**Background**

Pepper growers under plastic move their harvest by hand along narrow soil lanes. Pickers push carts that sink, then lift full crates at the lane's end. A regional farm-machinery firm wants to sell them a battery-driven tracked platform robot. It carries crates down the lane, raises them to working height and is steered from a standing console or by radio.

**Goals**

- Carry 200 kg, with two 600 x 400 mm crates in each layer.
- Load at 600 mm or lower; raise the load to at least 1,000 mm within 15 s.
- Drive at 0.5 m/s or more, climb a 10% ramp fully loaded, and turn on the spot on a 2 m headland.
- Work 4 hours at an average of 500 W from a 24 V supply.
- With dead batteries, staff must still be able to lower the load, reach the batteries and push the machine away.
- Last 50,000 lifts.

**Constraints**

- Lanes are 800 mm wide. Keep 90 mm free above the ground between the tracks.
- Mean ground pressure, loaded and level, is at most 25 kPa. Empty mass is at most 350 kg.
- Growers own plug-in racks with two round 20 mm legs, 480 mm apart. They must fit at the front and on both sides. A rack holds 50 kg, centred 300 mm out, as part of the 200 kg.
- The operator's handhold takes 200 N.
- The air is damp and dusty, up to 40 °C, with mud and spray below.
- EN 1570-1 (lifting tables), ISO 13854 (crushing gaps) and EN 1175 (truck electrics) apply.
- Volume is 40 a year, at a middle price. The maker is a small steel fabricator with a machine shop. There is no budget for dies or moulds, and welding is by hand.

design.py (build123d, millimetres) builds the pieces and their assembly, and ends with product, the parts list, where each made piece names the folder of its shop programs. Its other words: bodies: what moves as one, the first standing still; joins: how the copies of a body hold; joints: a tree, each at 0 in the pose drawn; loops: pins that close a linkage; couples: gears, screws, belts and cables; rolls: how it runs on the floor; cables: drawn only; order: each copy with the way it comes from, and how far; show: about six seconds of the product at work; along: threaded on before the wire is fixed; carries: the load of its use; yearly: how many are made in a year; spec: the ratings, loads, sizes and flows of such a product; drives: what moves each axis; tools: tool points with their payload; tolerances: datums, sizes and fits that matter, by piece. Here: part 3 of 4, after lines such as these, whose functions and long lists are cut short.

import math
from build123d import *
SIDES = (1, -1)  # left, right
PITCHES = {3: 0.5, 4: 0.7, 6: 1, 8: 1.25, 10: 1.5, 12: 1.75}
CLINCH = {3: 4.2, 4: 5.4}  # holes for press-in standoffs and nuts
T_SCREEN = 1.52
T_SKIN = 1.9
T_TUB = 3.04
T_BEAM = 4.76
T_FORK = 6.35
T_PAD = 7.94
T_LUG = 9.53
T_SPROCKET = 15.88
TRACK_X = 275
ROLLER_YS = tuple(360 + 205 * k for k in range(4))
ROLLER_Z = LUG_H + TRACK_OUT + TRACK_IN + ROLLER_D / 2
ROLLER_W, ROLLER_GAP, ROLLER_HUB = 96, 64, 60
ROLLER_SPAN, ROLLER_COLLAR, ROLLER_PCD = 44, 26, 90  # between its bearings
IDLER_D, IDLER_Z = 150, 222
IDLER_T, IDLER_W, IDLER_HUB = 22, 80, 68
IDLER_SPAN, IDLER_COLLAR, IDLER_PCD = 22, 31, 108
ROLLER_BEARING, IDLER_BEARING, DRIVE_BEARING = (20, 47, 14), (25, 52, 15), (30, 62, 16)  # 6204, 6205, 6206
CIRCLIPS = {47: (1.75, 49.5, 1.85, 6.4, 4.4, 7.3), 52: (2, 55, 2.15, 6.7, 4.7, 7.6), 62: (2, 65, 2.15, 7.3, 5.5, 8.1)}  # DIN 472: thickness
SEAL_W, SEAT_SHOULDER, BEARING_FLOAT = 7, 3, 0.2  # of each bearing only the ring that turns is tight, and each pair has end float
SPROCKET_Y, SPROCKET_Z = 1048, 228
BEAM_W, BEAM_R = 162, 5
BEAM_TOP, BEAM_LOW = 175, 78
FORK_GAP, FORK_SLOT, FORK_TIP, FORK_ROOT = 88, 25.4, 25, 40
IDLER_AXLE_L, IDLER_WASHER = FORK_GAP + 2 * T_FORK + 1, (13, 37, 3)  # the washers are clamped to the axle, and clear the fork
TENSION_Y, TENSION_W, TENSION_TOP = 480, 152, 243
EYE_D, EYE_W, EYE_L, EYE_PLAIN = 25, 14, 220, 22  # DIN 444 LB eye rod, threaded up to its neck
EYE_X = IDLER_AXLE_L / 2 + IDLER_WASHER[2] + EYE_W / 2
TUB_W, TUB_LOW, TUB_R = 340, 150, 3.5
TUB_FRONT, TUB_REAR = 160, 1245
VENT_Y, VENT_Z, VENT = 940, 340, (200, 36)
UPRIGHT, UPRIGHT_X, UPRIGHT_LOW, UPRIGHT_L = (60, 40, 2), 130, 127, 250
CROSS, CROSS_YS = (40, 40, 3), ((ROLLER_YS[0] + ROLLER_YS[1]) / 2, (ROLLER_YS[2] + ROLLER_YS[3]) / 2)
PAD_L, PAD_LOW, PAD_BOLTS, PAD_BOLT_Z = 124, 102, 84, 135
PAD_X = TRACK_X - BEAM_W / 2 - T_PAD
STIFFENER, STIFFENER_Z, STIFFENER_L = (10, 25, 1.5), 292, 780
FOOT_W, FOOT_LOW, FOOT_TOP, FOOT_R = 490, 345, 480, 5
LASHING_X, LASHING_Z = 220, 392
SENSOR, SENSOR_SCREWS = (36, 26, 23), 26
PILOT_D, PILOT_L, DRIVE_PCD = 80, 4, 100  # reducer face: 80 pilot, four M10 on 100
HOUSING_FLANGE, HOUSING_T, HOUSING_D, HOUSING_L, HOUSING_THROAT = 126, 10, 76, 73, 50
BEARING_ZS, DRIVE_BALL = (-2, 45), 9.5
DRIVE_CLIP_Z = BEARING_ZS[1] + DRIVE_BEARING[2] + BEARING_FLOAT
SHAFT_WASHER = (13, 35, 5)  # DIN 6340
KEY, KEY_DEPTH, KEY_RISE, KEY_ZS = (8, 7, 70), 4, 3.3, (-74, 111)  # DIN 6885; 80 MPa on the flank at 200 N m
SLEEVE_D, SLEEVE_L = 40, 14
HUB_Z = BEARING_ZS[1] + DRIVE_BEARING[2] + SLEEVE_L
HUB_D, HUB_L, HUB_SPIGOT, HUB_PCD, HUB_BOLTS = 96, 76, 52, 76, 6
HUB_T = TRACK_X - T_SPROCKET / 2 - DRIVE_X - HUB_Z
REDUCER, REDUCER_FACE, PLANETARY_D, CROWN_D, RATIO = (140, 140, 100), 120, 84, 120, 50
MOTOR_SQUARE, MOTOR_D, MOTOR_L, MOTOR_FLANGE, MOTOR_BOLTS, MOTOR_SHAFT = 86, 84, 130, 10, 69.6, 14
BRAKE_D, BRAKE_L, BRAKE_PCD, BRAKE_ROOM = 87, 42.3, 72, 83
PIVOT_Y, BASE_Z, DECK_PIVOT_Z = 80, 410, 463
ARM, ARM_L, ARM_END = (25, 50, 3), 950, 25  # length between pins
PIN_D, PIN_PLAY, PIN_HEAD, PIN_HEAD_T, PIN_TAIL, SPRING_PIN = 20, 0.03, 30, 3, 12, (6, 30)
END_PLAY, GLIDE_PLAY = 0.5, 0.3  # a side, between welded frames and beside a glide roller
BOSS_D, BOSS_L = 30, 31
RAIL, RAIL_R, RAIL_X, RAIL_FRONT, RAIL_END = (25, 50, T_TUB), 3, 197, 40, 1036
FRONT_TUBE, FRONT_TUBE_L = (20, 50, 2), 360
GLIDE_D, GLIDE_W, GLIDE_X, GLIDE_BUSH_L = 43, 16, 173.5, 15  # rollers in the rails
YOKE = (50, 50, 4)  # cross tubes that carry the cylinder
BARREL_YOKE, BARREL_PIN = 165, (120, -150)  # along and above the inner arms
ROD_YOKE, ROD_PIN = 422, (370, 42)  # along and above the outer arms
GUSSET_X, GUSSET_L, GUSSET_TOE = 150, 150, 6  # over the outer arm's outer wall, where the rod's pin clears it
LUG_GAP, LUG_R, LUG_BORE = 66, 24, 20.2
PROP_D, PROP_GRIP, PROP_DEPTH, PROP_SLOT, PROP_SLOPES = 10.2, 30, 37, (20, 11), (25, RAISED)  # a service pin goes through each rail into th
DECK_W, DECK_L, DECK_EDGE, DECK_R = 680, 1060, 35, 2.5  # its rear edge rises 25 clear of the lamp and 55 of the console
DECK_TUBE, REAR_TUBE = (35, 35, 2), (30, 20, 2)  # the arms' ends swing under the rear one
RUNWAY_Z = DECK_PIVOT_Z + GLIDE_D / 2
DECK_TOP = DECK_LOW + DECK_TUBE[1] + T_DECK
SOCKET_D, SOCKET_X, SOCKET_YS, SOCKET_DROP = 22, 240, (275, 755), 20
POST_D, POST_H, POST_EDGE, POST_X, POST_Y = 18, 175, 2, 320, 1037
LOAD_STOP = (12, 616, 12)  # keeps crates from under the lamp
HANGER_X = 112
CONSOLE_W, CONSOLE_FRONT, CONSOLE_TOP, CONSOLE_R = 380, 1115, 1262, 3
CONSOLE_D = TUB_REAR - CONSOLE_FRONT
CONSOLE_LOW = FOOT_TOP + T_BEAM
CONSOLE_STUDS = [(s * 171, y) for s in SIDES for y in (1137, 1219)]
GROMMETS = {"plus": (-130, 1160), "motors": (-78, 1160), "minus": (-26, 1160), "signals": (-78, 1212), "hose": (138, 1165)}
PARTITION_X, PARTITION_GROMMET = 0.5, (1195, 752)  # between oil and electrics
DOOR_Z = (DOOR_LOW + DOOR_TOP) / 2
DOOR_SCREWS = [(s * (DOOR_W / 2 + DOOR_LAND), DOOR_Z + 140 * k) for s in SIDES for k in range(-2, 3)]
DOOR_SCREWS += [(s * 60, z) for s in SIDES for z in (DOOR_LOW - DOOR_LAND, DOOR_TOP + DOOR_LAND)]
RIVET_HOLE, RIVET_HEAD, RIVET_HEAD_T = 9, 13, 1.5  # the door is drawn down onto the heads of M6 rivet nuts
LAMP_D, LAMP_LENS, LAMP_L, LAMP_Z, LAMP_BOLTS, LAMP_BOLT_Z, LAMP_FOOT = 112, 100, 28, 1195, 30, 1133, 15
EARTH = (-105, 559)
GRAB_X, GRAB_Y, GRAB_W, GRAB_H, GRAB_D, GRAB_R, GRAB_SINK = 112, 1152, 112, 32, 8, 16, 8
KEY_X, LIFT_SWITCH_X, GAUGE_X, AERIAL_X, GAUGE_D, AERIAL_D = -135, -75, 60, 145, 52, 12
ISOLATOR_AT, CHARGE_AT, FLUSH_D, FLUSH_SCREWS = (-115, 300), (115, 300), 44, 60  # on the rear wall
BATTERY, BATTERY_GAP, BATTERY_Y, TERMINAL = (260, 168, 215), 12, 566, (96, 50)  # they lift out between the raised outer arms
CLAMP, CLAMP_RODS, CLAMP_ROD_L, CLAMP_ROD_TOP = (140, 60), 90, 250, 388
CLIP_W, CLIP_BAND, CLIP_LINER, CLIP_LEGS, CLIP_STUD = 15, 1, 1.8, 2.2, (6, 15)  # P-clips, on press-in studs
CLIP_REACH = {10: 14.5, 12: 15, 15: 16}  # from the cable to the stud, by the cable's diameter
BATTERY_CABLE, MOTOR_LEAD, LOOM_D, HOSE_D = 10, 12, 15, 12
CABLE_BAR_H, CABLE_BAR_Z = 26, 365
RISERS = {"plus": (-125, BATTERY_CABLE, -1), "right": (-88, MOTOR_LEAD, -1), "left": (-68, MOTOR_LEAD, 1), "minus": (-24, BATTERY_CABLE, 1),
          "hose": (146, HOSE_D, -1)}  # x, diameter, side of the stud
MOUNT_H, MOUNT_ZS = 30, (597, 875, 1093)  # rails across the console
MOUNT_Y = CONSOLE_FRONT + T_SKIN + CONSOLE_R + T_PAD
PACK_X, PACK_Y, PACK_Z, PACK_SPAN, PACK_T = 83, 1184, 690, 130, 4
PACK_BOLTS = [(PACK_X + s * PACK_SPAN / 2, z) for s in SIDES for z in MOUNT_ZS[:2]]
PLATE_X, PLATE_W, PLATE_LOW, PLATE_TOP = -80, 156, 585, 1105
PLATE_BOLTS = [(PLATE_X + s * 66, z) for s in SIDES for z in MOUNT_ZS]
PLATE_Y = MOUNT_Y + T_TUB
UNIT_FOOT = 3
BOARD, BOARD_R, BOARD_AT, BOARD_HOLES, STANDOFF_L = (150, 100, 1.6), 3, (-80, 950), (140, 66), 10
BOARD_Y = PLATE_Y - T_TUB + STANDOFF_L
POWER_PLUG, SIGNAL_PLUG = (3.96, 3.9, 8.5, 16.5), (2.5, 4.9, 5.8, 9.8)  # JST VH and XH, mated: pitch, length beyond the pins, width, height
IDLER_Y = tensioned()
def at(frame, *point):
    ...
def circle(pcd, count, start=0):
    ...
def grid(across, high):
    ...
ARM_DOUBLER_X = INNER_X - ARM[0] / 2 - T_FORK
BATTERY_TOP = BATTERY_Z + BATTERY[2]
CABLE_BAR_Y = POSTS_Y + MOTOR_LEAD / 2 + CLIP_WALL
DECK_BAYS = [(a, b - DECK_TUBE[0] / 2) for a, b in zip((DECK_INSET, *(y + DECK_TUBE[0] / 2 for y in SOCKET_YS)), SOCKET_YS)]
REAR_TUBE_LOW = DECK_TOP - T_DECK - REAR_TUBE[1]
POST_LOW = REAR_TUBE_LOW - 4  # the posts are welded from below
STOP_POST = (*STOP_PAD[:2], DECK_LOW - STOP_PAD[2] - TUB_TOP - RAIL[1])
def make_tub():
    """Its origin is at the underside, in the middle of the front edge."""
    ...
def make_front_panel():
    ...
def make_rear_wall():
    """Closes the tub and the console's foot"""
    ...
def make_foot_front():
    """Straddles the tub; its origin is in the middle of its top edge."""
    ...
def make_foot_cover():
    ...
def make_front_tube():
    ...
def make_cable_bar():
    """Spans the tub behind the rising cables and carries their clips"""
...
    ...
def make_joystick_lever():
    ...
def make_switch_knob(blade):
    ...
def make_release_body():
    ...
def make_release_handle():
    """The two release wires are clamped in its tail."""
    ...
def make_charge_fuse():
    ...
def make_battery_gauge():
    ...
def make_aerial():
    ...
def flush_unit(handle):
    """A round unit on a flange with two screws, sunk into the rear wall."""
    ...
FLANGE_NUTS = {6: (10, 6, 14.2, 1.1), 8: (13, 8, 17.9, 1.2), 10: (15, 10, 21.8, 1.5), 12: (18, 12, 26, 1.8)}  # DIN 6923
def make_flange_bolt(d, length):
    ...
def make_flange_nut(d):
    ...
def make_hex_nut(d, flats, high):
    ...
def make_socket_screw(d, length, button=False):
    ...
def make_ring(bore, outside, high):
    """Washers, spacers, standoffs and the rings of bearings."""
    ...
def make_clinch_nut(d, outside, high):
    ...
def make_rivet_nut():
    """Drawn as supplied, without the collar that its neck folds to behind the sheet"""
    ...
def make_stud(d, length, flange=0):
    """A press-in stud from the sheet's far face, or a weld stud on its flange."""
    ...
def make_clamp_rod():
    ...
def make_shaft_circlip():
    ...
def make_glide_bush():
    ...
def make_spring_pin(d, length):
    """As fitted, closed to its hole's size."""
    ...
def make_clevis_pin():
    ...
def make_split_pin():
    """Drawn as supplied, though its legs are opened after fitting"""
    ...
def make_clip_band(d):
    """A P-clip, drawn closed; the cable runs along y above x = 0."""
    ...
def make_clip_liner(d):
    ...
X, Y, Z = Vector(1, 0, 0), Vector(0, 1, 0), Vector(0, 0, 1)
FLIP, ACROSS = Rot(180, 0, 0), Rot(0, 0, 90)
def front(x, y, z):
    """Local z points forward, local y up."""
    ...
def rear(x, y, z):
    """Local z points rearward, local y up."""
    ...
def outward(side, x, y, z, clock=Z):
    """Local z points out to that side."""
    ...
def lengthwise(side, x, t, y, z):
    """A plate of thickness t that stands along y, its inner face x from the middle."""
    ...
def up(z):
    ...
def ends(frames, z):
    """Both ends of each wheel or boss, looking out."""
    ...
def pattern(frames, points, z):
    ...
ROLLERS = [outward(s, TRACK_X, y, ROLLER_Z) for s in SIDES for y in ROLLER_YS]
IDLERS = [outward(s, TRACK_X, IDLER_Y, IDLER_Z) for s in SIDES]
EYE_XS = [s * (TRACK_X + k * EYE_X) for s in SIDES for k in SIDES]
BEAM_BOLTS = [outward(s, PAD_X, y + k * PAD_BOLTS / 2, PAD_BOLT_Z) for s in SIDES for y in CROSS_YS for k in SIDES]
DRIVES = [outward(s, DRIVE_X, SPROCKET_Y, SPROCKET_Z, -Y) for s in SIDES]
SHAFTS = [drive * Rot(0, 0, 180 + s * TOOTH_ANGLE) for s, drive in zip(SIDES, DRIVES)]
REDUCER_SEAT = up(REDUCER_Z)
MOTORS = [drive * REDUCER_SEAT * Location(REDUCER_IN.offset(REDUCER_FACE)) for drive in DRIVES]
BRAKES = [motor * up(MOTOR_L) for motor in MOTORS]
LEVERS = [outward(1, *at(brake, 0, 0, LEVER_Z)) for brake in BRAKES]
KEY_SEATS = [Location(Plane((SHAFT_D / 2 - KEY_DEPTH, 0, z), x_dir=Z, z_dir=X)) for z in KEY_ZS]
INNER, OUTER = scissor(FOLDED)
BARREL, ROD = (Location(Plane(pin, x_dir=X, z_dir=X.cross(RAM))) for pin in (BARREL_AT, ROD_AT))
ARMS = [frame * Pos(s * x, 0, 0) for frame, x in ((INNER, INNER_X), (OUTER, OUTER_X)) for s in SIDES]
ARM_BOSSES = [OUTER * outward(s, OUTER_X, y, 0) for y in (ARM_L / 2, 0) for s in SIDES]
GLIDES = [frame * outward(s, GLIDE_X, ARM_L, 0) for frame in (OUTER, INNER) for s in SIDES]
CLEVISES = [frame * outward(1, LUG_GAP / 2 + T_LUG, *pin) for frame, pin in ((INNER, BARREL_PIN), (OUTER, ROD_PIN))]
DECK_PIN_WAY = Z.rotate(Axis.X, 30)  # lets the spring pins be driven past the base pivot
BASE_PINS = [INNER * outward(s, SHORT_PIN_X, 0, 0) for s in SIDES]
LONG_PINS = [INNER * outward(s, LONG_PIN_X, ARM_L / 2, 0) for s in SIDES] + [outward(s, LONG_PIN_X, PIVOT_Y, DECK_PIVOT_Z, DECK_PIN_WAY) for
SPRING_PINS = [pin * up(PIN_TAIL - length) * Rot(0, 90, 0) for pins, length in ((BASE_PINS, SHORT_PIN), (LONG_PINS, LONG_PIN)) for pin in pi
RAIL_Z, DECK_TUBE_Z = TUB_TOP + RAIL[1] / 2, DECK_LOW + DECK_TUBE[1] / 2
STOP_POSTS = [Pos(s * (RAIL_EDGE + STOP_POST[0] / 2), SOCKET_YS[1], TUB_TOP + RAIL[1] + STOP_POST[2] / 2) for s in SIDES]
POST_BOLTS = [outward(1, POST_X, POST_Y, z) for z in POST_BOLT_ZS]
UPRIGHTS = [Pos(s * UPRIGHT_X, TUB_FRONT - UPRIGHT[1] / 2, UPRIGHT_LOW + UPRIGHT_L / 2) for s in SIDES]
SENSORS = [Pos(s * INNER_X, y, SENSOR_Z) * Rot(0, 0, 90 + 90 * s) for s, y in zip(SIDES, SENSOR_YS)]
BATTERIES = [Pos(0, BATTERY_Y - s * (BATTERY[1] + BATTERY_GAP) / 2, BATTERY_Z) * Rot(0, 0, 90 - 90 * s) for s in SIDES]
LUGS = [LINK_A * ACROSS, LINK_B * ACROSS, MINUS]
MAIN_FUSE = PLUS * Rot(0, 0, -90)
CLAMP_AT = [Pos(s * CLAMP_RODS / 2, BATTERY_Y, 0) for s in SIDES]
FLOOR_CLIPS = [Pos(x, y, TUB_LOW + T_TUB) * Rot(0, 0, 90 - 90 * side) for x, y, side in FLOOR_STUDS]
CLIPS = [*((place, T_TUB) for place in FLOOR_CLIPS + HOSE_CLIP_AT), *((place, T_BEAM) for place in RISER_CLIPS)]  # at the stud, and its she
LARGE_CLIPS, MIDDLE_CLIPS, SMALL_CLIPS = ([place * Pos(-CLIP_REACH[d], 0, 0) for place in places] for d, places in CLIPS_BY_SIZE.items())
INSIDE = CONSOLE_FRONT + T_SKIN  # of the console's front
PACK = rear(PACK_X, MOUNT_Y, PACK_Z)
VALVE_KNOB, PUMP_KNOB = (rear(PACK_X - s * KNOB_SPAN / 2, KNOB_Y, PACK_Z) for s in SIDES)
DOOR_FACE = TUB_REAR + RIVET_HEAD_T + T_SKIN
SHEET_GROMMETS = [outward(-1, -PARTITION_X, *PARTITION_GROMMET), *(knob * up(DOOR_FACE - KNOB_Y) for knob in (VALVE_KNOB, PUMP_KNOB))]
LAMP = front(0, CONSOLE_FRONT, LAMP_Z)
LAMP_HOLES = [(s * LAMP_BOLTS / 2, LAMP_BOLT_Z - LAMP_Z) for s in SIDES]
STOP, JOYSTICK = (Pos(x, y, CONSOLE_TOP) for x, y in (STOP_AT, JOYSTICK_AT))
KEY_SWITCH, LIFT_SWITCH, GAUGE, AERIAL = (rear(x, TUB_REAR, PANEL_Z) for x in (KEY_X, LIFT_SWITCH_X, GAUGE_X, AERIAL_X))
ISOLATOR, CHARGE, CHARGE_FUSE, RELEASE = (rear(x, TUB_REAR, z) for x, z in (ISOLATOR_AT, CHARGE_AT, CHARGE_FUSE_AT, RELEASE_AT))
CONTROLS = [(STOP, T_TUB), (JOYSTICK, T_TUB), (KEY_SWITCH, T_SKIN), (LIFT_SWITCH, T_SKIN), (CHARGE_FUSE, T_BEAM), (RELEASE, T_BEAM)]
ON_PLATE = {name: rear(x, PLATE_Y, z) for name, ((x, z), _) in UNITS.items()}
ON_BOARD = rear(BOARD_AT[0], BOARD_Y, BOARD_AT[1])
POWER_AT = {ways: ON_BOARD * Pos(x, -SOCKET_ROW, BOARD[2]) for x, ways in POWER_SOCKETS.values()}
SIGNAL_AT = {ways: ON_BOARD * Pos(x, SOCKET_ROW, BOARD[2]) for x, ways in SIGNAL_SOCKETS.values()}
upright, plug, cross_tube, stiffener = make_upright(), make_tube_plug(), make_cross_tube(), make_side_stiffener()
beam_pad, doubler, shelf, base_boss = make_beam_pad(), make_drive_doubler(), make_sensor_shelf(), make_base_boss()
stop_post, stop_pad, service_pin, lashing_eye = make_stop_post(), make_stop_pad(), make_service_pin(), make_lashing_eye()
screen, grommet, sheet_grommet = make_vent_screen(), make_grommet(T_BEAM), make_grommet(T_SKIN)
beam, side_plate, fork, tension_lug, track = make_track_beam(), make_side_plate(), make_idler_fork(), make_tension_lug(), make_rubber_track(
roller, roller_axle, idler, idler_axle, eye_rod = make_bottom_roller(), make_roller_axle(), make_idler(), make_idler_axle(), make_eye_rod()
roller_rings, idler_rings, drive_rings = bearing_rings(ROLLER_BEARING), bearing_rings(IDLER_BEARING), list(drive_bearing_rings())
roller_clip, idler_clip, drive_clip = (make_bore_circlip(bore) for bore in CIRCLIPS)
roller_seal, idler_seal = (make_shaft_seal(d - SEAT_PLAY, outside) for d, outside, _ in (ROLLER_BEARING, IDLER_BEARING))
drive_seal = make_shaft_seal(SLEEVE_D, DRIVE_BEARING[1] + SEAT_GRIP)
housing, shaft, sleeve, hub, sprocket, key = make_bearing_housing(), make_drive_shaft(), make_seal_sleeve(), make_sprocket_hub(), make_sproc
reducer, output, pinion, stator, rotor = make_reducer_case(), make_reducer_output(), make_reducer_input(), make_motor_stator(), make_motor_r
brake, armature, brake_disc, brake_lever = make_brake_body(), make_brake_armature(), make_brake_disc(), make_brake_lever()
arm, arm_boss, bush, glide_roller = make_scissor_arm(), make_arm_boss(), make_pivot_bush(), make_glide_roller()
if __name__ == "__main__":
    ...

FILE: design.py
    long_pin, short_pin, spring_pin, glide_clip = make_long_pivot_pin(), make_short_pivot_pin(), make_spring_pin(*SPRING_PIN), make_shaft_circlip()
    glide_axle, glide_bush, axle_pin = make_glide_axle(), make_glide_bush(), make_spring_pin(SPRING_PIN[0], ARM[1])
    barrel_lug, rod_lug, clevis_pin, split_pin = make_barrel_lug(), make_rod_lug(), make_clevis_pin(), make_split_pin()
    arm_doubler, gusset = make_arm_doubler(), make_yoke_gusset()
    deck_tube, front_stringer, middle_stringer = make_deck_cross_tube(), make_deck_front_stringer(), make_deck_middle_stringer()
    runway, hanger, post = make_deck_runway(), make_deck_hanger(), make_deck_post()
    battery, cable_lug, clamp_rod, deck_switch, mounting_rail = make_battery(), make_cable_lug(), make_clamp_rod(), make_deck_switch(), make_mounting_rail()
    band, liner, clip_nut = {d: make_clip_band(d) for d in CLIP_REACH}, {d: make_clip_liner(d) for d in CLIP_REACH}, make_hex_nut(6, 10, 6)
    switch_head, panel_nut = panel_head(29.7, 10, 9), make_panel_nut()
    bolt = {size: make_flange_bolt(*size) for size in ((6, 12), (6, 25), (8, 25), (10, 40), (12, 30), (12, 40))}
    screw = {size: make_socket_screw(*size) for size in ((3, 6), (4, 10), (4, 25), (4, 50), (6, 20))}
    nut = {d: make_flange_nut(d) for d in FLANGE_NUTS}
    clip_stud, weld_stud, clinch_nut, rivet_nut = make_stud(*CLIP_STUD), make_stud(8, 16, 9), make_clinch_nut(4, 7.9, 2), make_rivet_nut()
    door_screw, hex_nut = make_socket_screw(6, 20, True), make_hex_nut(12, 18, 10.8)
    shaft_washer, idler_washer = make_ring(*SHAFT_WASHER), make_ring(*IDLER_WASHER)
    clevis_washer, standoff = make_ring(21, 37, 3), make_ring(3, CLINCH[3], STANDOFF_L)

    assembly = Compound(children=[
        Pos(0, TUB_FRONT + T_TUB, TUB_LOW) * make_tub(),  # Tub-1
        front(0, TUB_FRONT + T_TUB, TUB_LOW) * make_front_panel(),  # Front panel-1
        front(0, TUB_REAR, TUB_LOW) * make_rear_wall(),  # Rear wall-1
        front(0, CONSOLE_FRONT + T_BEAM, FOOT_TOP) * make_foot_front(),  # Foot front-1
        Pos(0, CONSOLE_FRONT + CONSOLE_D / 2, FOOT_TOP) * make_foot_cover(),  # Foot cover-1
        *[place * Rot(90, 0, 0) * upright for place in UPRIGHTS],  # Upright
        *[place * plug for place in ends(UPRIGHTS, UPRIGHT_L / 2)],  # Tube plug
        *[Pos(0, y, TUB_LOW - CROSS[1] / 2) * ACROSS * cross_tube for y in CROSS_YS],  # Cross tube
        *[lengthwise(s, PAD_X, T_PAD, y, PAD_BOLT_Z) * beam_pad for s in SIDES for y in CROSS_YS],  # Beam pad
        *[lengthwise(s, TUB_W / 2, T_PAD, SPROCKET_Y, SPROCKET_Z) * doubler for s in SIDES],  # Drive doubler
        *[Pos(s * (TUB_W + STIFFENER[0]) / 2, TUB_FRONT + T_TUB + STIFFENER_L / 2, STIFFENER_Z) * stiffener for s in SIDES],  # Side stiffener
        *[lengthwise(s, TUB_W / 2 - T_TUB - T_SCREEN, T_SCREEN, VENT_Y, VENT_Z) * screen for s in SIDES],  # Vent screen
        Pos(RAIL_X, RAIL_FRONT, RAIL_Z) * make_left_rail(),  # Left rail-1
        Pos(-RAIL_X, RAIL_FRONT, RAIL_Z) * make_right_rail(),  # Right rail-1
        Pos(0, RAIL_FRONT - FRONT_TUBE[0] / 2, RAIL_Z) * ACROSS * make_front_tube(),  # Front tube-1
        *[outward(s, RAIL_X - RAIL[0], PIVOT_Y, BASE_Z) * base_boss for s in SIDES],  # Base boss
        *[place * up(-T_BEAM) * shelf for place in SENSORS],  # Sensor shelf
        front(0, CABLE_BAR_Y + T_BEAM, CABLE_BAR_Z) * make_cable_bar(),  # Cable bar-1
        Pos(0, BATTERY_Y, TUB_LOW + T_TUB) * make_battery_tray(),  # Battery tray-1
        *[Pos(x, y, FOOT_TOP) * weld_stud for x, y in CONSOLE_STUDS],  # Console stud
        *[front(s * LASHING_X, CONSOLE_FRONT, LASHING_Z) * ACROSS * lashing_eye for s in SIDES],  # Lashing eye
        *[rear(s * LASHING_X, CONSOLE_FRONT + T_BEAM, LASHING_Z) * nut[10] for s in SIDES],  # Lashing nut
        *[place * stop_post for place in STOP_POSTS],  # Stop post
        *[place * up(STOP_POST[2] / 2) * stop_pad for place in STOP_POSTS],  # Stop pad
        *[place * front(0, -STOP_POST[1] / 2, 0) * service_pin for place in STOP_POSTS],  # Service pin
        *[Pos(x, y, FOOT_TOP) * grommet for x, y in GROMMETS.values()],  # Grommet

        *[Pos(s * TRACK_X, ROLLER_YS[0], ROLLER_Z) * beam for s in SIDES],  # Track beam
        *[Pos(s * TRACK_X, 0, 0) * lengthwise(k, FORK_GAP / 2, T_FORK, IDLER_Y, IDLER_Z) * fork for s in SIDES for k in SIDES],  # Idler fork
        *[rear(s * TRACK_X, TENSION_Y, BEAM_TOP) * tension_lug for s in SIDES],  # Tension lug
        *[place * FLIP * bolt[12, 30] for place in BEAM_BOLTS],  # Beam bolt
        *[place * up(T_PAD + T_BEAM) * nut[12] for place in BEAM_BOLTS],  # Beam nut
        *[lengthwise(s, TRACK_X + BEAM_W / 2, T_SKIN, ROLLER_YS[0], ROLLER_Z) * side_plate for s in SIDES],  # Side plate
        *[place * roller for place in ROLLERS],  # Bottom roller
        *[place * roller_axle for place in ROLLERS],  # Roller axle
        *[place * roller_rings[0] for place in ends(ROLLERS, ROLLER_SPAN / 2)],  # Roller bearing inner
        *[place * roller_rings[1] for place in ends(ROLLERS, ROLLER_SPAN / 2)],  # Roller bearing outer
        *[place * roller_clip for place in ends(ROLLERS, ROLLER_SPAN / 2 + ROLLER_BEARING[2])],  # Roller circlip
        *[place * FLIP * roller_seal for place in ends(ROLLERS, ROLLER_W / 2)],  # Roller seal
        *[place * up(BEAM_W / 2 + T_SKIN) * bolt[12, 30] for place in ROLLERS],  # Outer roller bolt
        *[place * FLIP * up(BEAM_W / 2) * bolt[12, 30] for place in ROLLERS],  # Inner roller bolt
        *[place * idler for place in IDLERS],  # Idler
        *[place * idler_axle for place in IDLERS],  # Idler axle
        *[place * idler_rings[0] for place in ends(IDLERS, IDLER_SPAN / 2)],  # Idler bearing inner
        *[place * idler_rings[1] for place in ends(IDLERS, IDLER_SPAN / 2)],  # Idler bearing outer
        *[place * idler_clip for place in ends(IDLERS, IDLER_SPAN / 2 + IDLER_BEARING[2])],  # Idler circlip
        *[place * FLIP * idler_seal for place in ends(IDLERS, IDLER_W / 2)],  # Idler seal
        *[place * idler_washer for place in ends(IDLERS, IDLER_AXLE_L / 2)],  # Idler washer
        *[outward(1, x, IDLER_Y, IDLER_Z, Y) * eye_rod for x in EYE_XS],  # Eye rod
        *[front(x, TENSION_Y, IDLER_Z) * hex_nut for x in EYE_XS],  # Tension nut
        *[rear(x, TENSION_Y + T_PAD, IDLER_Z) * hex_nut for x in EYE_XS],  # Lock nut
        *[place * bolt[12, 40] for place in ends(IDLERS, EYE_X + EYE_W / 2)],  # Idler bolt
        *[Pos(s * TRACK_X, 0, 0) * track for s in SIDES],  # Rubber track

        *[place * housing for place in DRIVES],  # Bearing housing
        *[place * bolt[10, 40] for place in pattern(DRIVES, circle(DRIVE_PCD, 4, 45), 0)],  # Housing bolt
        *[place * shaft for place in SHAFTS],  # Drive shaft
        *[place * up(z) * drive_rings[0] for place in SHAFTS for z in BEARING_ZS],  # Drive bearing inner
        *[place * up(z) * drive_rings[1] for place in DRIVES for z in BEARING_ZS],  # Drive bearing outer
        *[place * up(DRIVE_CLIP_Z) * drive_clip for place in DRIVES],  # Drive circlip
        *[place * up(HOUSING_L) * FLIP * drive_seal for place in DRIVES],  # Drive seal
        *[place * up(HUB_Z - SLEEVE_L) * sleeve for place in SHAFTS],  # Seal sleeve
        *[place * KEY_SEATS[0] * key for place in SHAFTS],  # Reducer key
        *[place * KEY_SEATS[1] * key for place in SHAFTS],  # Hub key
        *[place * up(HUB_Z) * hub for place in SHAFTS],  # Sprocket hub
        *[place * up(HUB_Z + HUB_T) * sprocket for place in SHAFTS],  # Sprocket
        *[place * bolt[8, 25] for place in pattern(SHAFTS, circle(HUB_PCD, HUB_BOLTS), HUB_Z + HUB_T + T_SPROCKET)],  # Sprocket bolt
        *[place * up(HUB_Z + HUB_L) * shaft_washer for place in SHAFTS],  # Shaft washer
        *[place * up(HUB_Z + HUB_L + SHAFT_WASHER[2]) * bolt[12, 30] for place in SHAFTS],  # Shaft bolt
        *[place * REDUCER_SEAT * reducer for place in DRIVES],  # Reducer case
        *[place * REDUCER_SEAT * output for place in SHAFTS],  # Reducer output
        *[place * pinion for place in MOTORS],  # Reducer input
        *[place * stator for place in MOTORS],  # Motor stator
        *[place * rotor for place in MOTORS],  # Motor rotor
        *[place * screw[6, 20] for place in pattern(MOTORS, grid(MOTOR_BOLTS, MOTOR_BOLTS), MOTOR_FLANGE)],  # Motor screw
        *[place * brake for place in BRAKES],  # Brake body
        *[place * armature for place in BRAKES],  # Brake armature
        *[place * brake_disc for place in BRAKES],  # Brake disc
        *[place * brake_lever for place in LEVERS],  # Brake lever
        *[place * screw[4, 50] for place in pattern(BRAKES, circle(BRAKE_PCD, 3, 90), BRAKE_L)],  # Brake screw

        *[place * arm for place in ARMS],  # Scissor arm
        INNER * outward(1, 0, 0, 0) * make_base_pivot_tube(),  # Base pivot tube-1

        INNER * outward(1, 0, ARM_L / 2, 0) * make_centre_pivot_tube(),  # Centre pivot tube-1
        INNER * Pos(0, BARREL_YOKE, 0) * ACROSS * make_barrel_yoke(),  # Barrel yoke-1
        *[INNER * lengthwise(s, ARM_DOUBLER_X, T_FORK, BARREL_YOKE, 0) * arm_doubler for s in SIDES],  # Arm doubler
        *[INNER * lengthwise(s, LUG_GAP / 2, T_LUG, *BARREL_PIN) * barrel_lug for s in SIDES],  # Barrel lug
        OUTER * Pos(0, ROD_YOKE, (ARM[1] + YOKE[1]) / 2) * ACROSS * make_rod_yoke(),  # Rod yoke-1
        *[OUTER * lengthwise(s, GUSSET_X, T_FORK, ROD_YOKE, ARM[1] / 2) * gusset for s in SIDES],  # Yoke gusset
        *[OUTER * lengthwise(s, LUG_GAP / 2, T_LUG, *ROD_PIN) * rod_lug for s in SIDES],  # Rod lug
        *[place * up(-BOSS_L / 2) * arm_boss for place in ARM_BOSSES],  # Arm boss
        *[place * bush for place in ends(ARM_BOSSES, BOSS_L / 2)],  # Arm bush
        *[outward(s, RAIL_X - RAIL[0], PIVOT_Y, BASE_Z) * FLIP * bush for s in SIDES],  # Base bush
        *[frame * outward(1, 0, ARM_L, 0) * glide_axle for frame in (OUTER, INNER)],  # Glide axle
        *[place * Pos(0, ARM_L, ARM[1] / 2) * axle_pin for place in ARMS],  # Axle pin
        *[place * glide_roller for place in GLIDES],  # Glide roller
        *[place * up(GLIDE_W / 2) * glide_bush for place in GLIDES],  # Glide bush
        *[place * up(GLIDE_W + GLIDE_PLAY + 0.05) * glide_clip for place in GLIDES],  # Glide circlip
        *[place * short_pin for place in BASE_PINS],  # Short pivot pin
        *[place * long_pin for place in LONG_PINS],  # Long pivot pin
        *[place * up(SPRING_PIN[1] / 2) * spring_pin for place in SPRING_PINS],  # Spring pin
        BARREL * make_cylinder_barrel(),  # Cylinder barrel-1
        ROD * make_cylinder_rod(),  # Cylinder rod-1
        *[place * clevis_pin for place in CLEVISES],  # Clevis pin
        *[place * FLIP * up(LUG_GAP + 2 * T_LUG) * clevis_washer for place in CLEVISES],  # Clevis washer
        *[place * Pos(PIN_D / 2 + 1, 0, -92) * Rot(0, 90, 0) * ACROSS * split_pin for place in CLEVISES],  # Split pin

        Pos(0, DECK_L / 2, DECK_TOP) * Rot(0, 180, 0) * make_deck_skin(),  # Deck skin-1
        *[Pos(0, y, DECK_TUBE_Z) * ACROSS * deck_tube for y in SOCKET_YS],  # Deck cross tube
        Pos(0, POST_Y, REAR_TUBE_LOW + REAR_TUBE[1] / 2) * ACROSS * make_deck_rear_tube(),  # Deck rear tube-1
        *[Pos(s * SOCKET_X, sum(DECK_BAYS[0]) / 2, DECK_TUBE_Z) * front_stringer for s in SIDES],  # Deck front stringer
        *[Pos(s * SOCKET_X, sum(DECK_BAYS[1]) / 2, DECK_TUBE_Z) * middle_stringer for s in SIDES],  # Deck middle stringer
        *[lengthwise(s, GLIDE_X, T_SPROCKET, SOCKET_YS[1], RUNWAY_Z) * runway for s in SIDES],  # Deck runway
        lengthwise(1, -T_FORK / 2, T_FORK, SOCKET_YS[1], DECK_PIVOT_Z) * make_deck_keeper(),  # Deck keeper-1
        *[lengthwise(s, HANGER_X, T_FORK, PIVOT_Y, DECK_PIVOT_Z) * hanger for s in SIDES],  # Deck hanger
        outward(1, 0, PIVOT_Y, DECK_PIVOT_Z, DECK_PIN_WAY) * make_deck_pivot_tube(),  # Deck pivot tube-1
        *[Pos(s * POST_X, POST_Y, POST_LOW) * post for s in SIDES],  # Deck post
        *[place * up(POST_D / 2) * bolt[6, 25] for place in POST_BOLTS],  # Post bolt
        *[place * FLIP * up(POST_D / 2) * nut[6] for place in POST_BOLTS],  # Post nut
        Pos(0, POST_Y, DECK_TOP + LOAD_STOP[2] / 2) * ACROSS * make_load_stop(),  # Load stop-1

        *[place * battery for place in BATTERIES],  # Battery
        Pos(0, BATTERY_Y, BATTERY_TOP) * make_battery_clamp(),  # Battery clamp-1
        *[place * up(CLAMP_ROD_TOP) * clamp_rod for place in CLAMP_AT],  # Clamp rod
        *[place * up(TUB_LOW) * FLIP * nut[8] for place in CLAMP_AT],  # Floor nut
        *[place * up(BATTERY_TOP + T_FORK) * nut[8] for place in CLAMP_AT],  # Clamp nut
        *[place * cable_lug for place in LUGS],  # Cable lug
        MAIN_FUSE * make_main_fuse(),  # Main fuse-1
        *[place * up(3) * bolt[6, 12] for place in (*LUGS, MAIN_FUSE)],  # Terminal bolt
        *[place * up(-t) * clip_stud for place, t in CLIPS],  # Clip stud
        *[place * band[LOOM_D] for place in LARGE_CLIPS],  # Large clip band
        *[place * liner[LOOM_D] for place in LARGE_CLIPS],  # Large clip liner
        *[place * band[MOTOR_LEAD] for place in MIDDLE_CLIPS],  # Middle clip band
        *[place * liner[MOTOR_LEAD] for place in MIDDLE_CLIPS],  # Middle clip liner
        *[place * band[BATTERY_CABLE] for place in SMALL_CLIPS],  # Small clip band
        *[place * liner[BATTERY_CABLE] for place in SMALL_CLIPS],  # Small clip liner
        *[place * up(CLIP_LEGS) * ACROSS * clip_nut for place, _ in CLIPS],  # Clip nut
        ISOLATOR * flush_unit((10, 16)),  # Isolator-1
        CHARGE * flush_unit((38, 5)),  # Charge socket-1
        CHARGE_FUSE * make_charge_fuse(),  # Charge fuse-1
        RELEASE * make_release_body(),  # Release body-1
        RELEASE * make_release_handle(),  # Release handle-1
        *[place * screw[4, 10] for place in pattern([ISOLATOR, CHARGE], [(s * FLUSH_SCREWS / 2, 0) for s in SIDES], UNIT_FOOT)],  # Wall screw
        *[place * deck_switch for place in SENSORS],  # Deck switch
        *[place * screw[4, 25] for place in pattern(SENSORS, [(s * SENSOR_SCREWS / 2, 0) for s in SIDES], SENSOR[2] - 5)],  # Switch screw

        Pos(0, CONSOLE_FRONT, CONSOLE_LOW) * make_console_shell(),  # Console shell-1
        Pos(0, CONSOLE_FRONT, FOOT_TOP) * make_console_floor(),  # Console floor-1
        Pos(0, CONSOLE_FRONT, CONSOLE_TOP - T_TUB) * make_console_lid(),  # Console lid-1
        front(0, TUB_REAR, CONSOLE_LOW) * make_console_back(),  # Console back-1
        *[front(0, MOUNT_Y, z) * mounting_rail for z in MOUNT_ZS],  # Mounting rail
        lengthwise(1, PARTITION_X, T_SKIN, INSIDE, CONSOLE_LOW) * make_console_partition(),  # Console partition-1
        Pos(GRAB_X, GRAB_Y, CONSOLE_TOP) * make_grab_rail(),  # Grab rail-1
        *[Pos(x, y, CONSOLE_LOW) * nut[8] for x, y in CONSOLE_STUDS],  # Console nut
        rear(0, TUB_REAR, DOOR_Z) * make_door_gasket(),  # Door gasket-1
        rear(0, TUB_REAR + RIVET_HEAD_T, DOOR_Z) * make_console_door(),  # Console door-1
        *[place * sheet_grommet for place in SHEET_GROMMETS],  # Sheet grommet
        *[rear(x, TUB_REAR, z) * rivet_nut for x, z in DOOR_SCREWS],  # Door nut
        *[rear(x, DOOR_FACE, z) * door_screw for x, z in DOOR_SCREWS],  # Door screw
        front(EARTH[0], CONSOLE_FRONT, EARTH[1]) * make_socket_screw(6, 12, True),  # Earth screw-1
        rear(EARTH[0], INSIDE, EARTH[1]) * nut[6],  # Earth nut-1
        LAMP * make_lamp_body(),  # Lamp body-1
        LAMP * make_lamp_lens(),  # Lamp lens-1
        *[place * bolt[6, 25] for place in pattern([LAMP], LAMP_HOLES, LAMP_FOOT)],  # Lamp bolt
        *[place * FLIP * nut[6] for place in pattern([LAMP], LAMP_HOLES, -T_SKIN)],  # Lamp nut
        STOP * panel_head(30, 12, 12),  # Stop button body-1
        STOP * make_stop_mushroom(),  # Stop button head-1
        JOYSTICK * panel_head(40, 12, 12.2),  # Joystick body-1
        JOYSTICK * make_joystick_lever(),  # Joystick lever-1
        KEY_SWITCH * switch_head,  # Key switch body-1
        KEY_SWITCH * make_switch_knob((3, 22, 22)),  # Key-1
        LIFT_SWITCH * switch_head,  # Lift switch body-1
        LIFT_SWITCH * make_switch_knob((7, 26, 14)),  # Lift switch knob-1
        *[place * up(-t) * FLIP * panel_nut for place, t in CONTROLS],  # Panel nut
        GAUGE * make_battery_gauge(),  # Battery gauge-1
        GAUGE * up(-T_SKIN) * FLIP * make_panel_nut(GAUGE_D),  # Gauge nut-1
        AERIAL * make_aerial(),  # Aerial-1
        AERIAL * up(-T_SKIN) * FLIP * make_panel_nut(AERIAL_D),  # Aerial nut-1
        PACK * make_power_pack(),  # Power pack-1
        VALVE_KNOB * pack_knob(8),  # Lowering knob-1
        PUMP_KNOB * pack_knob(16),  # Pump knob-1
        *[rear(x, MOUNT_Y + PACK_T, z) * bolt[6, 12] for x, z in PACK_BOLTS],  # Pack bolt
        front(PLATE_X, PLATE_Y, PLATE_LOW) * make_electrical_plate(),  # Electrical plate-1
        *[rear(x, PLATE_Y, z) * bolt[6, 12] for x, z in PLATE_BOLTS],  # Plate bolt
        ON_PLATE["contactor"] * make_contactor(),  # Contactor-1
        ON_PLATE["bus"] * make_negative_bus(),  # Negative bus-1
        ON_PLATE["driver"] * make_motor_driver(),  # Motor driver-1
        ON_PLATE["fuse"] * make_control_fuse(),  # Control fuse-1
        ON_PLATE["diode"] * make_return_diode(),  # Return diode-1
        ON_PLATE["converter"] * make_voltage_converter(),  # Voltage converter-1
        ON_PLATE["receiver"] * make_radio_receiver(),  # Radio receiver-1
        ON_PLATE["tilt"] * make_tilt_switch(),  # Tilt switch-1
        *[front(x, PLATE_Y - T_TUB, z) * clinch_nut for x, z in UNIT_SCREWS],  # Unit nut
        *[rear(x, PLATE_Y + UNIT_FOOT, z) * screw[4, 10] for x, z in UNIT_SCREWS],  # Unit screw
        ON_BOARD * make_control_board(),  # Control board-1
        *[rear(x, PLATE_Y - T_TUB, z) * standoff for x, z in BOARD_SCREWS],  # Standoff
        *[rear(x, BOARD_Y + BOARD[2], z) * screw[3, 6] for x, z in BOARD_SCREWS],  # Board screw
        POWER_AT[2] * socket(POWER_PLUG, 2),  # Power plug 2 way-1
        POWER_AT[3] * socket(POWER_PLUG, 3),  # Power plug 3 way-1
        POWER_AT[4] * socket(POWER_PLUG, 4),  # Power plug 4 way-1
        POWER_AT[5] * socket(POWER_PLUG, 5),  # Power plug 5 way-1
        POWER_AT[6] * socket(POWER_PLUG, 6),  # Power plug 6 way-1
        POWER_AT[7] * socket(POWER_PLUG, 7),  # Power plug 7 way-1
        SIGNAL_AT[2] * socket(SIGNAL_PLUG, 2),  # Signal plug 2 way-1
        SIGNAL_AT[3] * socket(SIGNAL_PLUG, 3),  # Signal plug 3 way-1
        SIGNAL_AT[4] * socket(SIGNAL_PLUG, 4),  # Signal plug 4 way-1
        SIGNAL_AT[5] * socket(SIGNAL_PLUG, 5),  # Signal plug 5 way-1
        SIGNAL_AT[6] * socket(SIGNAL_PLUG, 6),  # Signal plug 6 way-1
        SIGNAL_AT[7] * socket(SIGNAL_PLUG, 7),  # Signal plug 7 way-1
    ])


# ---------------------------------------------------------------- pieces

S235, S355, DC01, C45 = "mild steel S235", "structural steel S355", "steel DC01", "steel C45"
BLACK, CHARCOAL, ORANGE, ZINC = "#19191b paint", "#2f2d31 paint", "#f59a1e paint", "zinc steel"

MADE = {
    (S235, BLACK): ["Tub", "Front panel", "Rear wall", "Foot front", "Foot cover", "Upright", "Cross tube", "Side stiffener", "Front tube", "Beam pad",
                    "Drive doubler", "Sensor shelf", "Cable bar", "Base boss", "Battery tray", "Battery clamp", "Track beam", "Idler fork",
                    "Tension lug", "Bearing housing", "Stop post"],
    (DC01, BLACK): ["Vent screen"],
    (C45, BLACK): ["Bottom roller", "Idler", "Sprocket", "Sprocket hub"],
    (C45, "blackened steel"): ["Drive shaft"],
    (C45, "nickel"): ["Roller axle", "Idler axle"],
    ("alloy steel 42CrMo4", "nickel"): ["Long pivot pin", "Short pivot pin"],
    (C45, ZINC): ["Glide axle", "Glide roller"],
    (S355, BLACK): ["Left rail", "Right rail", "Scissor arm", "Arm boss", "Base pivot tube", "Centre pivot tube", "Barrel yoke", "Rod yoke", "Barrel lug", "Rod lug",
                    "Arm doubler", "Yoke gusset"],
    (S235, ORANGE): ["Deck skin", "Deck cross tube", "Deck rear tube", "Deck front stringer", "Deck middle stringer", "Deck hanger",
                     "Deck pivot tube", "Deck post", "Load stop"],
    (S355, ORANGE): ["Deck runway", "Deck keeper"],
    (DC01, CHARCOAL): ["Console shell", "Console back", "Console door", "Console partition"],
    (S235, CHARCOAL): ["Console floor", "Console lid", "Mounting rail", "Grab rail"],
    (DC01, ZINC): ["Side plate"],
    ("stainless steel 303", "stainless steel"): ["Seal sleeve"],
    ("rubber NBR", "black rubber"): ["Stop pad"],
    ("foam", "black rubber"): ["Door gasket"],
    ("aluminium 5052-H32", "aluminium"): ["Electrical plate"],
    ("FR4", "green plastic"): ["Control board"],
}


def thread(male, d, start, end, pitch=None):
    return {"male": male, "d": d, "pitch": pitch or PITCHES[d], "from": list(start), "to": list(end)}


def tapped(d, points, mouth, floor):
    return [thread(False, d, (x, y, mouth), (x, y, floor)) for x, y in points]


def bought(name, grams, material="steel", finish=ZINC, **more):
    return {"bought": name, "grams": grams, "material": material, "finish": finish, **more}


def cased(name, grams, finish="black plastic", **more):
    return bought(name, grams, "PA6", finish, **more)


def flange_bolt(d, length, grams, locked=False):
    name = f"hex flange bolt M{d} x {length}, class 8.8, zinc plated, DIN 6921" + (", thread lock" if locked else "")
    return bought(name, grams, threads=[thread(True, d, (0, 0, -2 * PITCHES[d]), (0, 0, -length))])


def flange_nut(d, grams):
    return bought(f"serrated flange nut M{d}, class 8, zinc plated, DIN 6923", grams, threads=tapped(d, [(0, 0)], 0, FLANGE_NUTS[d][1]))


def p_clip(size, d, band, liner):
    name = f"P-clip {d} mm, band {CLIP_W} wide, rubber-lined steel, M6"
    return {f"{size} clip band": bought(name, band), f"{size} clip liner": bought(name, liner, "rubber", "black rubber", flexible=True)}


def bore_circlip(bore, grams):
    t, groove, slot, *_ = CIRCLIPS[bore]
    return bought(f"bore circlip DIN 472 {bore} x {t}, groove {groove} x {slot}", grams, "spring steel", "blackened steel", flexible=True)


def shaft_seal(d, outside, grams):
    return bought(f"rotary shaft seal {d} x {outside} x {SEAL_W}, type AS, nbr", grams, "rubber", "black rubber")


def barrel_thread(d, length, pitch=1.5):
    return [thread(True, d, (0, 0, 0), (0, 0, -length), pitch)]


def ring_nut(d, grams, pitch=1.5):
    return cased(f"panel nut M{d} x {pitch}", grams, threads=[thread(False, d, (0, 0, 0), (0, 0, 6), pitch)])


CAST = "#3b3d40 paint"
GEARBOX = f"bevel-planetary reducer {RATIO}:1 (planetary 10:1, spiral bevel 5:1), size 140, 220 N m, hollow output 30, sealed and oil-filled"
MOTOR = "brushless motor 24 V 800 W 3000 rpm, 2.55 N m, 42 A, with Hall sensors and thermistor, IP65"
BRAKE = "spring-applied brake 4 N m, 24 V 20 W, bore 14, 87 x 42.3, enclosed IP65, with hand-release lever"
CYLINDER = "single-acting hydraulic cylinder 50/25 x 150, 200 bar, eyes 20, breather and G1/4 burst valve"
POWER_PACK = ("hydraulic power pack 24 V 800 W, two-wire insulated motor, 1.8 L/min, 1 L tank, relief set to 65 bar, check valve, "
              "lowering valve with flow limiter and hand release, 4 cm3 hand pump, starter")
PULL_CONTROL = "twist-lock pull control 22 mm, T-handle, with two 2 mm wire ropes and 1 NC 24 V 6 A, IP65"
WORK_LAMP = "slim LED work lamp 12 V 18 W, 112 round, IP67, with foot and gland"
STOP_BUTTON = "emergency stop button 22 mm, red mushroom 60, twist release, 2 NC 24 V 6 A, IP65"
STICK = "two-axis joystick 22 mm, Hall effect 5 V, spring return, IP65"
KEY_LOCK = "key switch 22 mm, two positions with detents, 24 V 10 A, IP65"
SELECTOR = "selector switch 22 mm, three positions, spring return, 2 NO 24 V 6 A, IP65"
BEARING_6206 = "deep groove ball bearing 6206-2RS, 30 x 62 x 16"
M12X30, M8_NUT, M6_NUT = flange_bolt(12, 30, 49.5, locked=True), flange_nut(8, 7.9), flange_nut(6, 3.8)
M6X12, M6X25 = flange_bolt(6, 12, 7.5, locked=True), flange_bolt(6, 25, 9.8)
PARALLEL_KEY = bought(f"parallel key DIN6885 A 8 x 7 x {KEY[2]}, steel C45", 30, finish="steel")
PIVOT_BUSH = bought("flanged composite bush 20 x 23 x 16.5, flange 30", 15.8, finish="steel")

BOUGHT = {
    "Rubber track": bought("rubber track 180 x 60 x 36, steel cords and cores", 14500, "rubber", "black rubber"),
    "Tube plug": cased("tube end plug or cap, plug for tube 60 x 40 x 1-2.5", 14),
    "Grommet": bought("push-in rubber grommet 32 x 40, for 5 mm plate", 7, "rubber", "black rubber"),
    "Sheet grommet": bought("push-in rubber grommet 32 x 40, for 2 mm sheet", 5, "rubber", "black rubber"),
    "Lashing eye": bought("eye bolt DIN580 M10, 230 kg, steel C15E, zinc-plated", 93, threads=barrel_thread(10, 17)),
    "Lashing nut": flange_nut(10, 13),
    "Service pin": bought(f"detent pin 10 x {PROP_GRIP} with ring, stainless, 47 kN double shear", 33, finish="stainless steel"),
    "Console stud": bought("weld stud M8 x 16, ISO 13918 PT, steel 4.8, copper plated", 5.3, threads=[thread(True, 8, (0, 0, 2), (0, 0, 16))]),
    "Door nut": bought("blind rivet nut M6, flat head, sheet 0.5-3, steel", 4.3, threads=tapped(6, [(0, 0)], -7.5, -14)),
    "Beam bolt": M12X30, "Outer roller bolt": M12X30, "Inner roller bolt": M12X30, "Shaft bolt": M12X30,
    "Idler bolt": flange_bolt(12, 40, 56.7), "Housing bolt": flange_bolt(10, 40, 37.7, locked=True), "Sprocket bolt": flange_bolt(8, 25, 18.7, locked=True),
    "Pack bolt": M6X12, "Plate bolt": M6X12, "Terminal bolt": flange_bolt(6, 12, 7.5), "Lamp bolt": M6X25, "Post bolt": M6X25,
    "Beam nut": flange_nut(12, 22.3),
    "Console nut": M8_NUT, "Floor nut": M8_NUT, "Clamp nut": M8_NUT,
    "Lamp nut": M6_NUT, "Earth nut": M6_NUT, "Post nut": M6_NUT,
    **p_clip("Large", LOOM_D, 11.2, 2.1), **p_clip("Middle", MOTOR_LEAD, 10.1, 1.8), **p_clip("Small", BATTERY_CABLE, 9.3, 1.5),
    "Clip nut": bought("nylon-insert lock nut M6, DIN 985, zinc plated", 2.4, threads=tapped(6, [(0, 0)], 0, 6)),
    "Eye rod": bought(f"eye bolt DIN 444 LB M12 x {EYE_L}, long thread, class 8.8, zinc plated", 190, threads=[thread(True, 12, (EYE_PLAIN, 0, 0), (EYE_L, 0, 0))]),
    "Roller circlip": bore_circlip(47, 6.5), "Idler circlip": bore_circlip(52, 8.8), "Drive circlip": bore_circlip(62, 12),
    "Roller seal": shaft_seal(20, 47, 19), "Idler seal": shaft_seal(25, 52, 21), "Drive seal": shaft_seal(40, 62, 27),
    "Drive bearing inner": bought(BEARING_6206, 80, finish="steel"), "Drive bearing outer": bought(BEARING_6206, 120, finish="steel"),
    "Reducer key": PARALLEL_KEY, "Hub key": PARALLEL_KEY,
    "Shaft washer": bought("heavy washer DIN 6340 M12, 35 x 5, hardened", 32, finish="blackened steel"),
    "Idler washer": bought("large or penny washer ISO7093 M12, 37 x 3, zinc steel", 22),
    "Reducer case": bought(GEARBOX, 7400, "aluminium", CAST, threads=tapped(10, circle(DRIVE_PCD, 4, 45), 0, -21) + [
        thread(False, 6, at(Location(REDUCER_IN), x, y, REDUCER_FACE), at(Location(REDUCER_IN), x, y, REDUCER_FACE - MOTOR_FLANGE - 2)) for x, y in grid(MOTOR_BOLTS, MOTOR_BOLTS)]),
    "Reducer output": bought(GEARBOX, 1500, finish="steel"), "Reducer input": bought(GEARBOX, 500, finish="steel"),
    "Motor stator": bought(MOTOR, 2900, "aluminium", CAST, threads=tapped(4, circle(BRAKE_PCD, 3, 90), MOTOR_L, MOTOR_L - 10)),
    "Motor rotor": bought(MOTOR, 1100, finish="steel"),
    "Brake body": bought(BRAKE, 1050), "Brake armature": bought(BRAKE, 185), "Brake disc": bought(BRAKE, 80, "aluminium", "aluminium"), "Brake lever": bought(BRAKE, 65),
    "Arm bush": PIVOT_BUSH, "Base bush": PIVOT_BUSH, "Glide bush": bought(f"PTFE-lined steel bush 20 x 23 x {GLIDE_BUSH_L}, ISO 3547", 11.4, finish="steel"),
    "Glide circlip": bought("shaft circlip DIN 471 20 x 1.2, groove 19 x 1.3", 1.3, "spring steel", "blackened steel", flexible=True),
    "Spring pin": bought("slotted spring pin ISO 8752 6 x 30, heavy duty, 26.04 kN", 3.9, "spring steel", "blackened steel"),
    "Axle pin": bought(f"slotted spring pin ISO 8752 6 x {ARM[1]}", 6.6, "spring steel", "blackened steel"),
    "Cylinder barrel": bought(CYLINDER, 2900, finish=BLACK), "Cylinder rod": bought(CYLINDER, 1800, finish="chrome"),
    "Clevis pin": bought("clevis pin ISO2341 B 20 x 100, 5 mm cross hole, zinc-plated", 271),
    "Split pin": bought("split pin ISO1234 5 x 32, zinc-plated", 5.7),
    "Power pack": bought(POWER_PACK, 6700, "aluminium", CAST), "Lowering knob": bought(POWER_PACK, 90, finish="red plastic"), "Pump knob": bought(POWER_PACK, 110, finish="black plastic"),
    "Battery": cased("LiFePO4 battery 12 V 100 Ah for series use, with BMS protection and thermistor, 100 A, 200 A for 10 s, "
                     "case size 24, M6 terminals, with carrying strap", 11000, "dark grey plastic",
                     threads=tapped(6, [(s * TERMINAL[0], TERMINAL[1]) for s in SIDES], BATTERY[2] + 2, BATTERY[2] - 12)),
    "Cable lug": bought("tinned copper cable lug 25 mm2, M6, with boot", 14, "copper", "tin"),
    "Main fuse": cased("battery terminal fuse 150 A 58 V with holder and cover", 90, "red plastic"),
    "Isolator": cased("battery isolator switch with resettable breaker 48 V 100 A, IP67", 170, "red plastic"),
    "Charge socket": cased("charge socket 24 V 25 A with cap and drive inhibit contact, 1 NC 6 A, IP67", 70),
    "Charge fuse": cased("fuse 30 A in a panel holder 22 mm, IP67", 35, threads=barrel_thread(22, 13)),
    "Release body": cased(PULL_CONTROL, 40, threads=barrel_thread(22, 13)), "Release handle": cased(PULL_CONTROL, 45, "yellow plastic"),
    "Deck switch": cased("inductive proximity switch 24 V PNP, 8 mm range, IP67", 60, "yellow plastic"),
    "Lamp body": bought(WORK_LAMP, 330, "aluminium", BLACK), "Lamp lens": bought(WORK_LAMP, 45, "PC", "white plastic"),
    "Stop button body": cased(STOP_BUTTON, 50, threads=barrel_thread(22, 13)), "Stop button head": cased(STOP_BUTTON, 30, "#d0202a plastic"),
    "Joystick body": cased(STICK, 30, threads=barrel_thread(22, 13)), "Joystick lever": cased(STICK, 15),
    "Key switch body": cased(KEY_LOCK, 40, threads=barrel_thread(22, 13)), "Key": bought(KEY_LOCK, 20, finish="nickel"),
    "Lift switch body": cased(SELECTOR, 25, threads=barrel_thread(22, 13)), "Lift switch knob": cased(SELECTOR, 8),
    "Panel nut": ring_nut(22, 2), "Gauge nut": ring_nut(GAUGE_D, 4), "Aerial nut": ring_nut(AERIAL_D, 1),
    "Battery gauge": cased("battery gauge 24 V, 52 round, IP65", 70, threads=barrel_thread(GAUGE_D, 20)),
    "Aerial": cased("2.4 GHz stub aerial, M12 stud", 20, threads=barrel_thread(AERIAL_D, 12)),
    "Contactor": cased("main contactor 24 V 150 A, coil 12 W", 420),
    "Negative bus": cased("negative bus bar 150 A with cover", 130),
    "Motor driver": bought("two-channel brushless motor driver 24 V, 2 x 50 A, 2 x 85 A peak, Hall and enable inputs, serial", 850, "aluminium", "aluminium"),
    "Control fuse": cased("blade fuse 10 A in a covered holder", 20),
    "Return diode": cased("Schottky diode module 100 V 100 A, insulated base", 35),
    "Voltage converter": bought("DC-DC converter 24 V to 12 V 3 A, potted", 90, "aluminium", "aluminium"),
    "Radio receiver": cased("2.4 GHz remote control receiver 5 V, PPM output, fail-safe, in a set with a spring-centred hand transmitter", 25),
    "Tilt switch": cased("two-axis tilt switch 24 V for an upright wall, output 1 A, off beyond 3 degrees, IP65", 40),
    **{f"Power plug {n} way": cased(f"JST VH header and keyed plug, {n} way, 10 A", 0.5 * n, "white plastic") for n in POWER_AT},
    **{f"Signal plug {n} way": cased(f"JST XH header and keyed plug, {n} way, 3 A", 0.15 * n, "white plastic") for n in SIGNAL_AT},
}
STANDARD = {
    "BEARING 6204": ["Roller bearing inner", "Roller bearing outer"], "BEARING 6205": ["Idler bearing inner", "Idler bearing outer"],
    "ISO4032 M12": ["Tension nut", "Lock nut"], "ISO7089 M20": ["Clevis washer"], f"ROD M8x{CLAMP_ROD_L}": ["Clamp rod"],
    "ISO4762 M6x20": ["Motor screw"], "ISO4762 M4x50": ["Brake screw"], "ISO4762 M4x25": ["Switch screw"],
    "ISO4762 M4x10": ["Wall screw", "Unit screw"], "ISO4762 M3x6": ["Board screw"], "ISO7380 M6x20": ["Door screw"], "ISO7380 M6x12": ["Earth screw"],
    f"STUD M6x{CLIP_STUD[1]}": ["Clip stud"], "CLINCH M4": ["Unit nut"], f"STANDOFF M3x{STANDOFF_L}": ["Standoff"],
}
PIECES = {name: {"folder": name.lower().replace(" ", "_"), "material": material, "finish": finish} for (material, finish), names in MADE.items() for name in names}
PIECES["Deck front stringer"]["inside"] = "blackened steel"  # the powder doesn't reach into the sockets
PIECES |= BOUGHT | {name: {"bought": part} for part, names in STANDARD.items() for name in names}


# ---------------------------------------------------------------- bodies and joins


def of(name, count, nth=0):
    """The nth run of that many copies."""
    return [f"{name}-{nth * count + k + 1}" for k in range(count)]


def one(name, nth=0):
    return f"{name}-{nth + 1}"


def each(how, copies, *bases):
    return [[copy, base, how] for copy in copies for base in bases]


HANDS = ("left", "right")
WHEELS = [(f"{HANDS[k // 4]} roller {k % 4 + 1}", "Roller", "Bottom roller", k, place) for k, place in enumerate(ROLLERS)]
WHEELS += [(f"{HANDS[k]} idler", "Idler", "Idler", k, place) for k, place in enumerate(IDLERS)]
GLIDE_NAMES = [f"{level} {hand} glide" for level in ("lower", "upper") for hand in HANDS]
DECK_TUBES = [*of("Deck cross tube", 2), "Deck rear tube-1", *of("Deck front stringer", 2), *of("Deck middle stringer", 2)]
DECK_PLATES = [*of("Deck runway", 2), "Deck keeper-1"]
PLUGS = [f"{kind} plug {n} way-1" for kind, places in (("Power", POWER_AT), ("Signal", SIGNAL_AT)) for n in places]

BODIES = {
    "chassis": ["Tub-1"],
    "inner frame": [*of("Scissor arm", 2), "Base pivot tube-1", "Centre pivot tube-1", "Barrel yoke-1", *of("Barrel lug", 2), "Glide axle-2", *of("Glide circlip", 2, 1),
                    *of("Short pivot pin", 2), *of("Long pivot pin", 2), *of("Spring pin", 4), *of("Axle pin", 2), "Clevis pin-1", "Clevis washer-1", "Split pin-1",
                    *of("Arm doubler", 2)],
    "outer frame": [*of("Scissor arm", 2, 1), *of("Arm boss", 4), *of("Arm bush", 8), "Rod yoke-1", *of("Rod lug", 2), "Glide axle-1", *of("Glide circlip", 2),
                    *of("Axle pin", 2, 1), "Clevis pin-2", "Clevis washer-2", "Split pin-2", *of("Yoke gusset", 2)],
    "deck": ["Deck skin-1", *DECK_TUBES, *DECK_PLATES, *of("Deck hanger", 2), "Deck pivot tube-1", *of("Deck post", 2), "Load stop-1",
             *of("Post bolt", 2), *of("Post nut", 2), *of("Long pivot pin", 2, 1), *of("Spring pin", 2, 2)],
    "barrel": ["Cylinder barrel-1"], "rod": ["Cylinder rod-1"],
    "stop head": ["Stop button head-1"], "stick": ["Joystick lever-1"], "key": ["Key-1"], "knob": ["Lift switch knob-1"],
    "release handle": ["Release handle-1"], "lowering knob": ["Lowering knob-1"], "pump knob": ["Pump knob-1"],
}
BODIES |= {name: [one("Glide roller", k), one("Glide bush", k)] for k, name in enumerate(GLIDE_NAMES)}
BODIES |= {name: [one(piece, k), *(copy for part in ("bearing outer", "circlip", "seal") for copy in of(f"{kind} {part}", 2, k))] for name, kind, piece, k, _ in WHEELS}
for k, hand in enumerate(HANDS):
    turning = ("Sprocket", "Sprocket hub", "Drive shaft", "Seal sleeve", "Reducer key", "Hub key", "Shaft washer", "Shaft bolt", "Reducer output")
    BODIES[f"{hand} sprocket"] = [*(one(name, k) for name in turning), *of("Drive bearing inner", 2, k), *of("Sprocket bolt", HUB_BOLTS, k)]
    BODIES[f"{hand} rotor"] = [one(name, k) for name in ("Motor rotor", "Reducer input", "Brake disc")]
    BODIES[f"{hand} brake lever"] = [one("Brake lever", k)]

RAILS, CLIP_STUDS, CLIP_NUTS = ["Left rail-1", "Right rail-1"], of("Clip stud", len(CLIPS)), of("Clip nut", len(CLIPS))
ON_FLOOR, ON_WALL, ON_BAR = slice(len(FLOOR_CLIPS)), slice(len(FLOOR_CLIPS), -len(RISERS)), slice(-len(RISERS), None)
JOINS = [
    *each("weld", ["Front panel-1", "Rear wall-1", "Foot front-1", "Battery tray-1", "Cable bar-1", *RAILS, *of("Cross tube", 2), *of("Drive doubler", 2), *of("Side stiffener", 2), *of("Sensor shelf", 2)], "Tub-1"),
    *each("weld", ["Foot front-1", "Rear wall-1", *of("Console stud", 4)], "Foot cover-1"),
    *each("weld", of("Vent screen", 2), "Tub-1"),
    *each("weld", of("Upright", 2), "Front panel-1"),
    *each("weld", RAILS, "Front tube-1"),
    *each("press", of("Grommet", len(GROMMETS)), "Foot cover-1"),  # buttoned in by their grooves
    ["Sheet grommet-1", "Console partition-1", "press"], *each("press", ["Sheet grommet-2", "Sheet grommet-3"], "Console door-1"),
    *each("weld", ["Base pivot tube-1", "Centre pivot tube-1"], *of("Scissor arm", 2)),

    *[[one("Arm doubler", k), held, "weld"] for k in range(2) for held in ("Barrel yoke-1", one("Scissor arm", k))],  # MIG; the yoke's flush walls are bevelled and welded through
    *each("weld", ["Rod yoke-1"], *of("Scissor arm", 2, 1)),
    *[[one("Yoke gusset", k), held, "weld"] for k in range(2) for held in ("Rod yoke-1", one("Scissor arm", 2 + k))],  # likewise
    *each("weld", of("Barrel lug", 2), "Barrel yoke-1"),
    *each("weld", of("Rod lug", 2), "Rod yoke-1"),
    *[[one("Arm boss", k), one("Scissor arm", 2 + k % 2), "weld"] for k in range(4)],
    *[[one("Arm bush", k), one("Arm boss", k // 2), "press"] for k in range(8)],
    *[[one("Glide bush", k), one("Glide roller", k), "press"] for k in range(4)],
    *[[one("Glide circlip", k), one("Glide axle", k // 2), "snap"] for k in range(4)],
    *[[one("Axle pin", k), held, "press"] for k in range(4) for held in (one("Scissor arm", k), one("Glide axle", 1 - k // 2))],
    *[[one("Spring pin", k), tube, "press"] for k, tube in enumerate(2 * ["Base pivot tube-1"] + 2 * ["Centre pivot tube-1"] + 2 * ["Deck pivot tube-1"])],
    *[[one("Spring pin", k), pin, "press"] for k, pin in enumerate(of("Short pivot pin", 2) + of("Long pivot pin", 4))],
    *each("weld", [*DECK_TUBES, "Load stop-1"], "Deck skin-1"),
    *each("weld", [*of("Deck front stringer", 2), *of("Deck hanger", 2)], "Deck cross tube-1"),
    *each("weld", of("Deck middle stringer", 2), *of("Deck cross tube", 2)),
    *each("weld", DECK_PLATES, "Deck cross tube-2", "Deck rear tube-1"),
    *each("weld", of("Deck hanger", 2), "Deck skin-1", "Deck pivot tube-1"),
    *each("weld", of("Deck post", 2), "Deck rear tube-1"),
    *each("weld", ["Console floor-1", "Console lid-1", "Console back-1", *of("Mounting rail", 3)], "Console shell-1"),
    *each("weld", ["Console floor-1", "Console lid-1"], "Console back-1"),
    *each("weld", ["Console floor-1", "Console shell-1"], "Console partition-1"),
    ["Grab rail-1", "Console lid-1", "weld"],
    *each("press", CLIP_STUDS[ON_FLOOR] + CLIP_STUDS[ON_WALL], "Tub-1"), *each("press", CLIP_STUDS[ON_BAR], "Cable bar-1"),
    ["Door gasket-1", "Console back-1", "glue"],
    *each("crimp", of("Door nut", len(DOOR_SCREWS)), "Console back-1"),
    *each("press", of("Unit nut", len(UNIT_SCREWS)) + of("Standoff", 4), "Electrical plate-1"),
    *each("solder", PLUGS, "Control board-1"),  # only the headers; the plugs latch into them
]
for k, rail in enumerate(RAILS):
    JOINS += [
        [one("Base boss", k), rail, "weld"], [one("Base bush", k), one("Base boss", k), "press"],
        [one("Stop post", k), rail, "weld"], [one("Stop pad", k), one("Stop post", k), "glue"], [one("Service pin", k), one("Stop post", k), "snap"],
        *each("press", of("Tube plug", 2, k), one("Upright", k)),
        *[[pad, cross, "weld"] for pad, cross in zip(of("Beam pad", 2, k), of("Cross tube", 2))],
        *each("weld", [*of("Idler fork", 2, k), one("Tension lug", k)], one("Track beam", k)),
        *each("weld", of("Idler fork", 2, k), one("Tension lug", k)),
        *each("press", [*of("Drive bearing inner", 2, k), one("Reducer key", k), one("Hub key", k)], one("Drive shaft", k)),
        [one("Drive seal", k), one("Bearing housing", k), "press"], [one("Drive circlip", k), one("Bearing housing", k), "snap"],
    ]
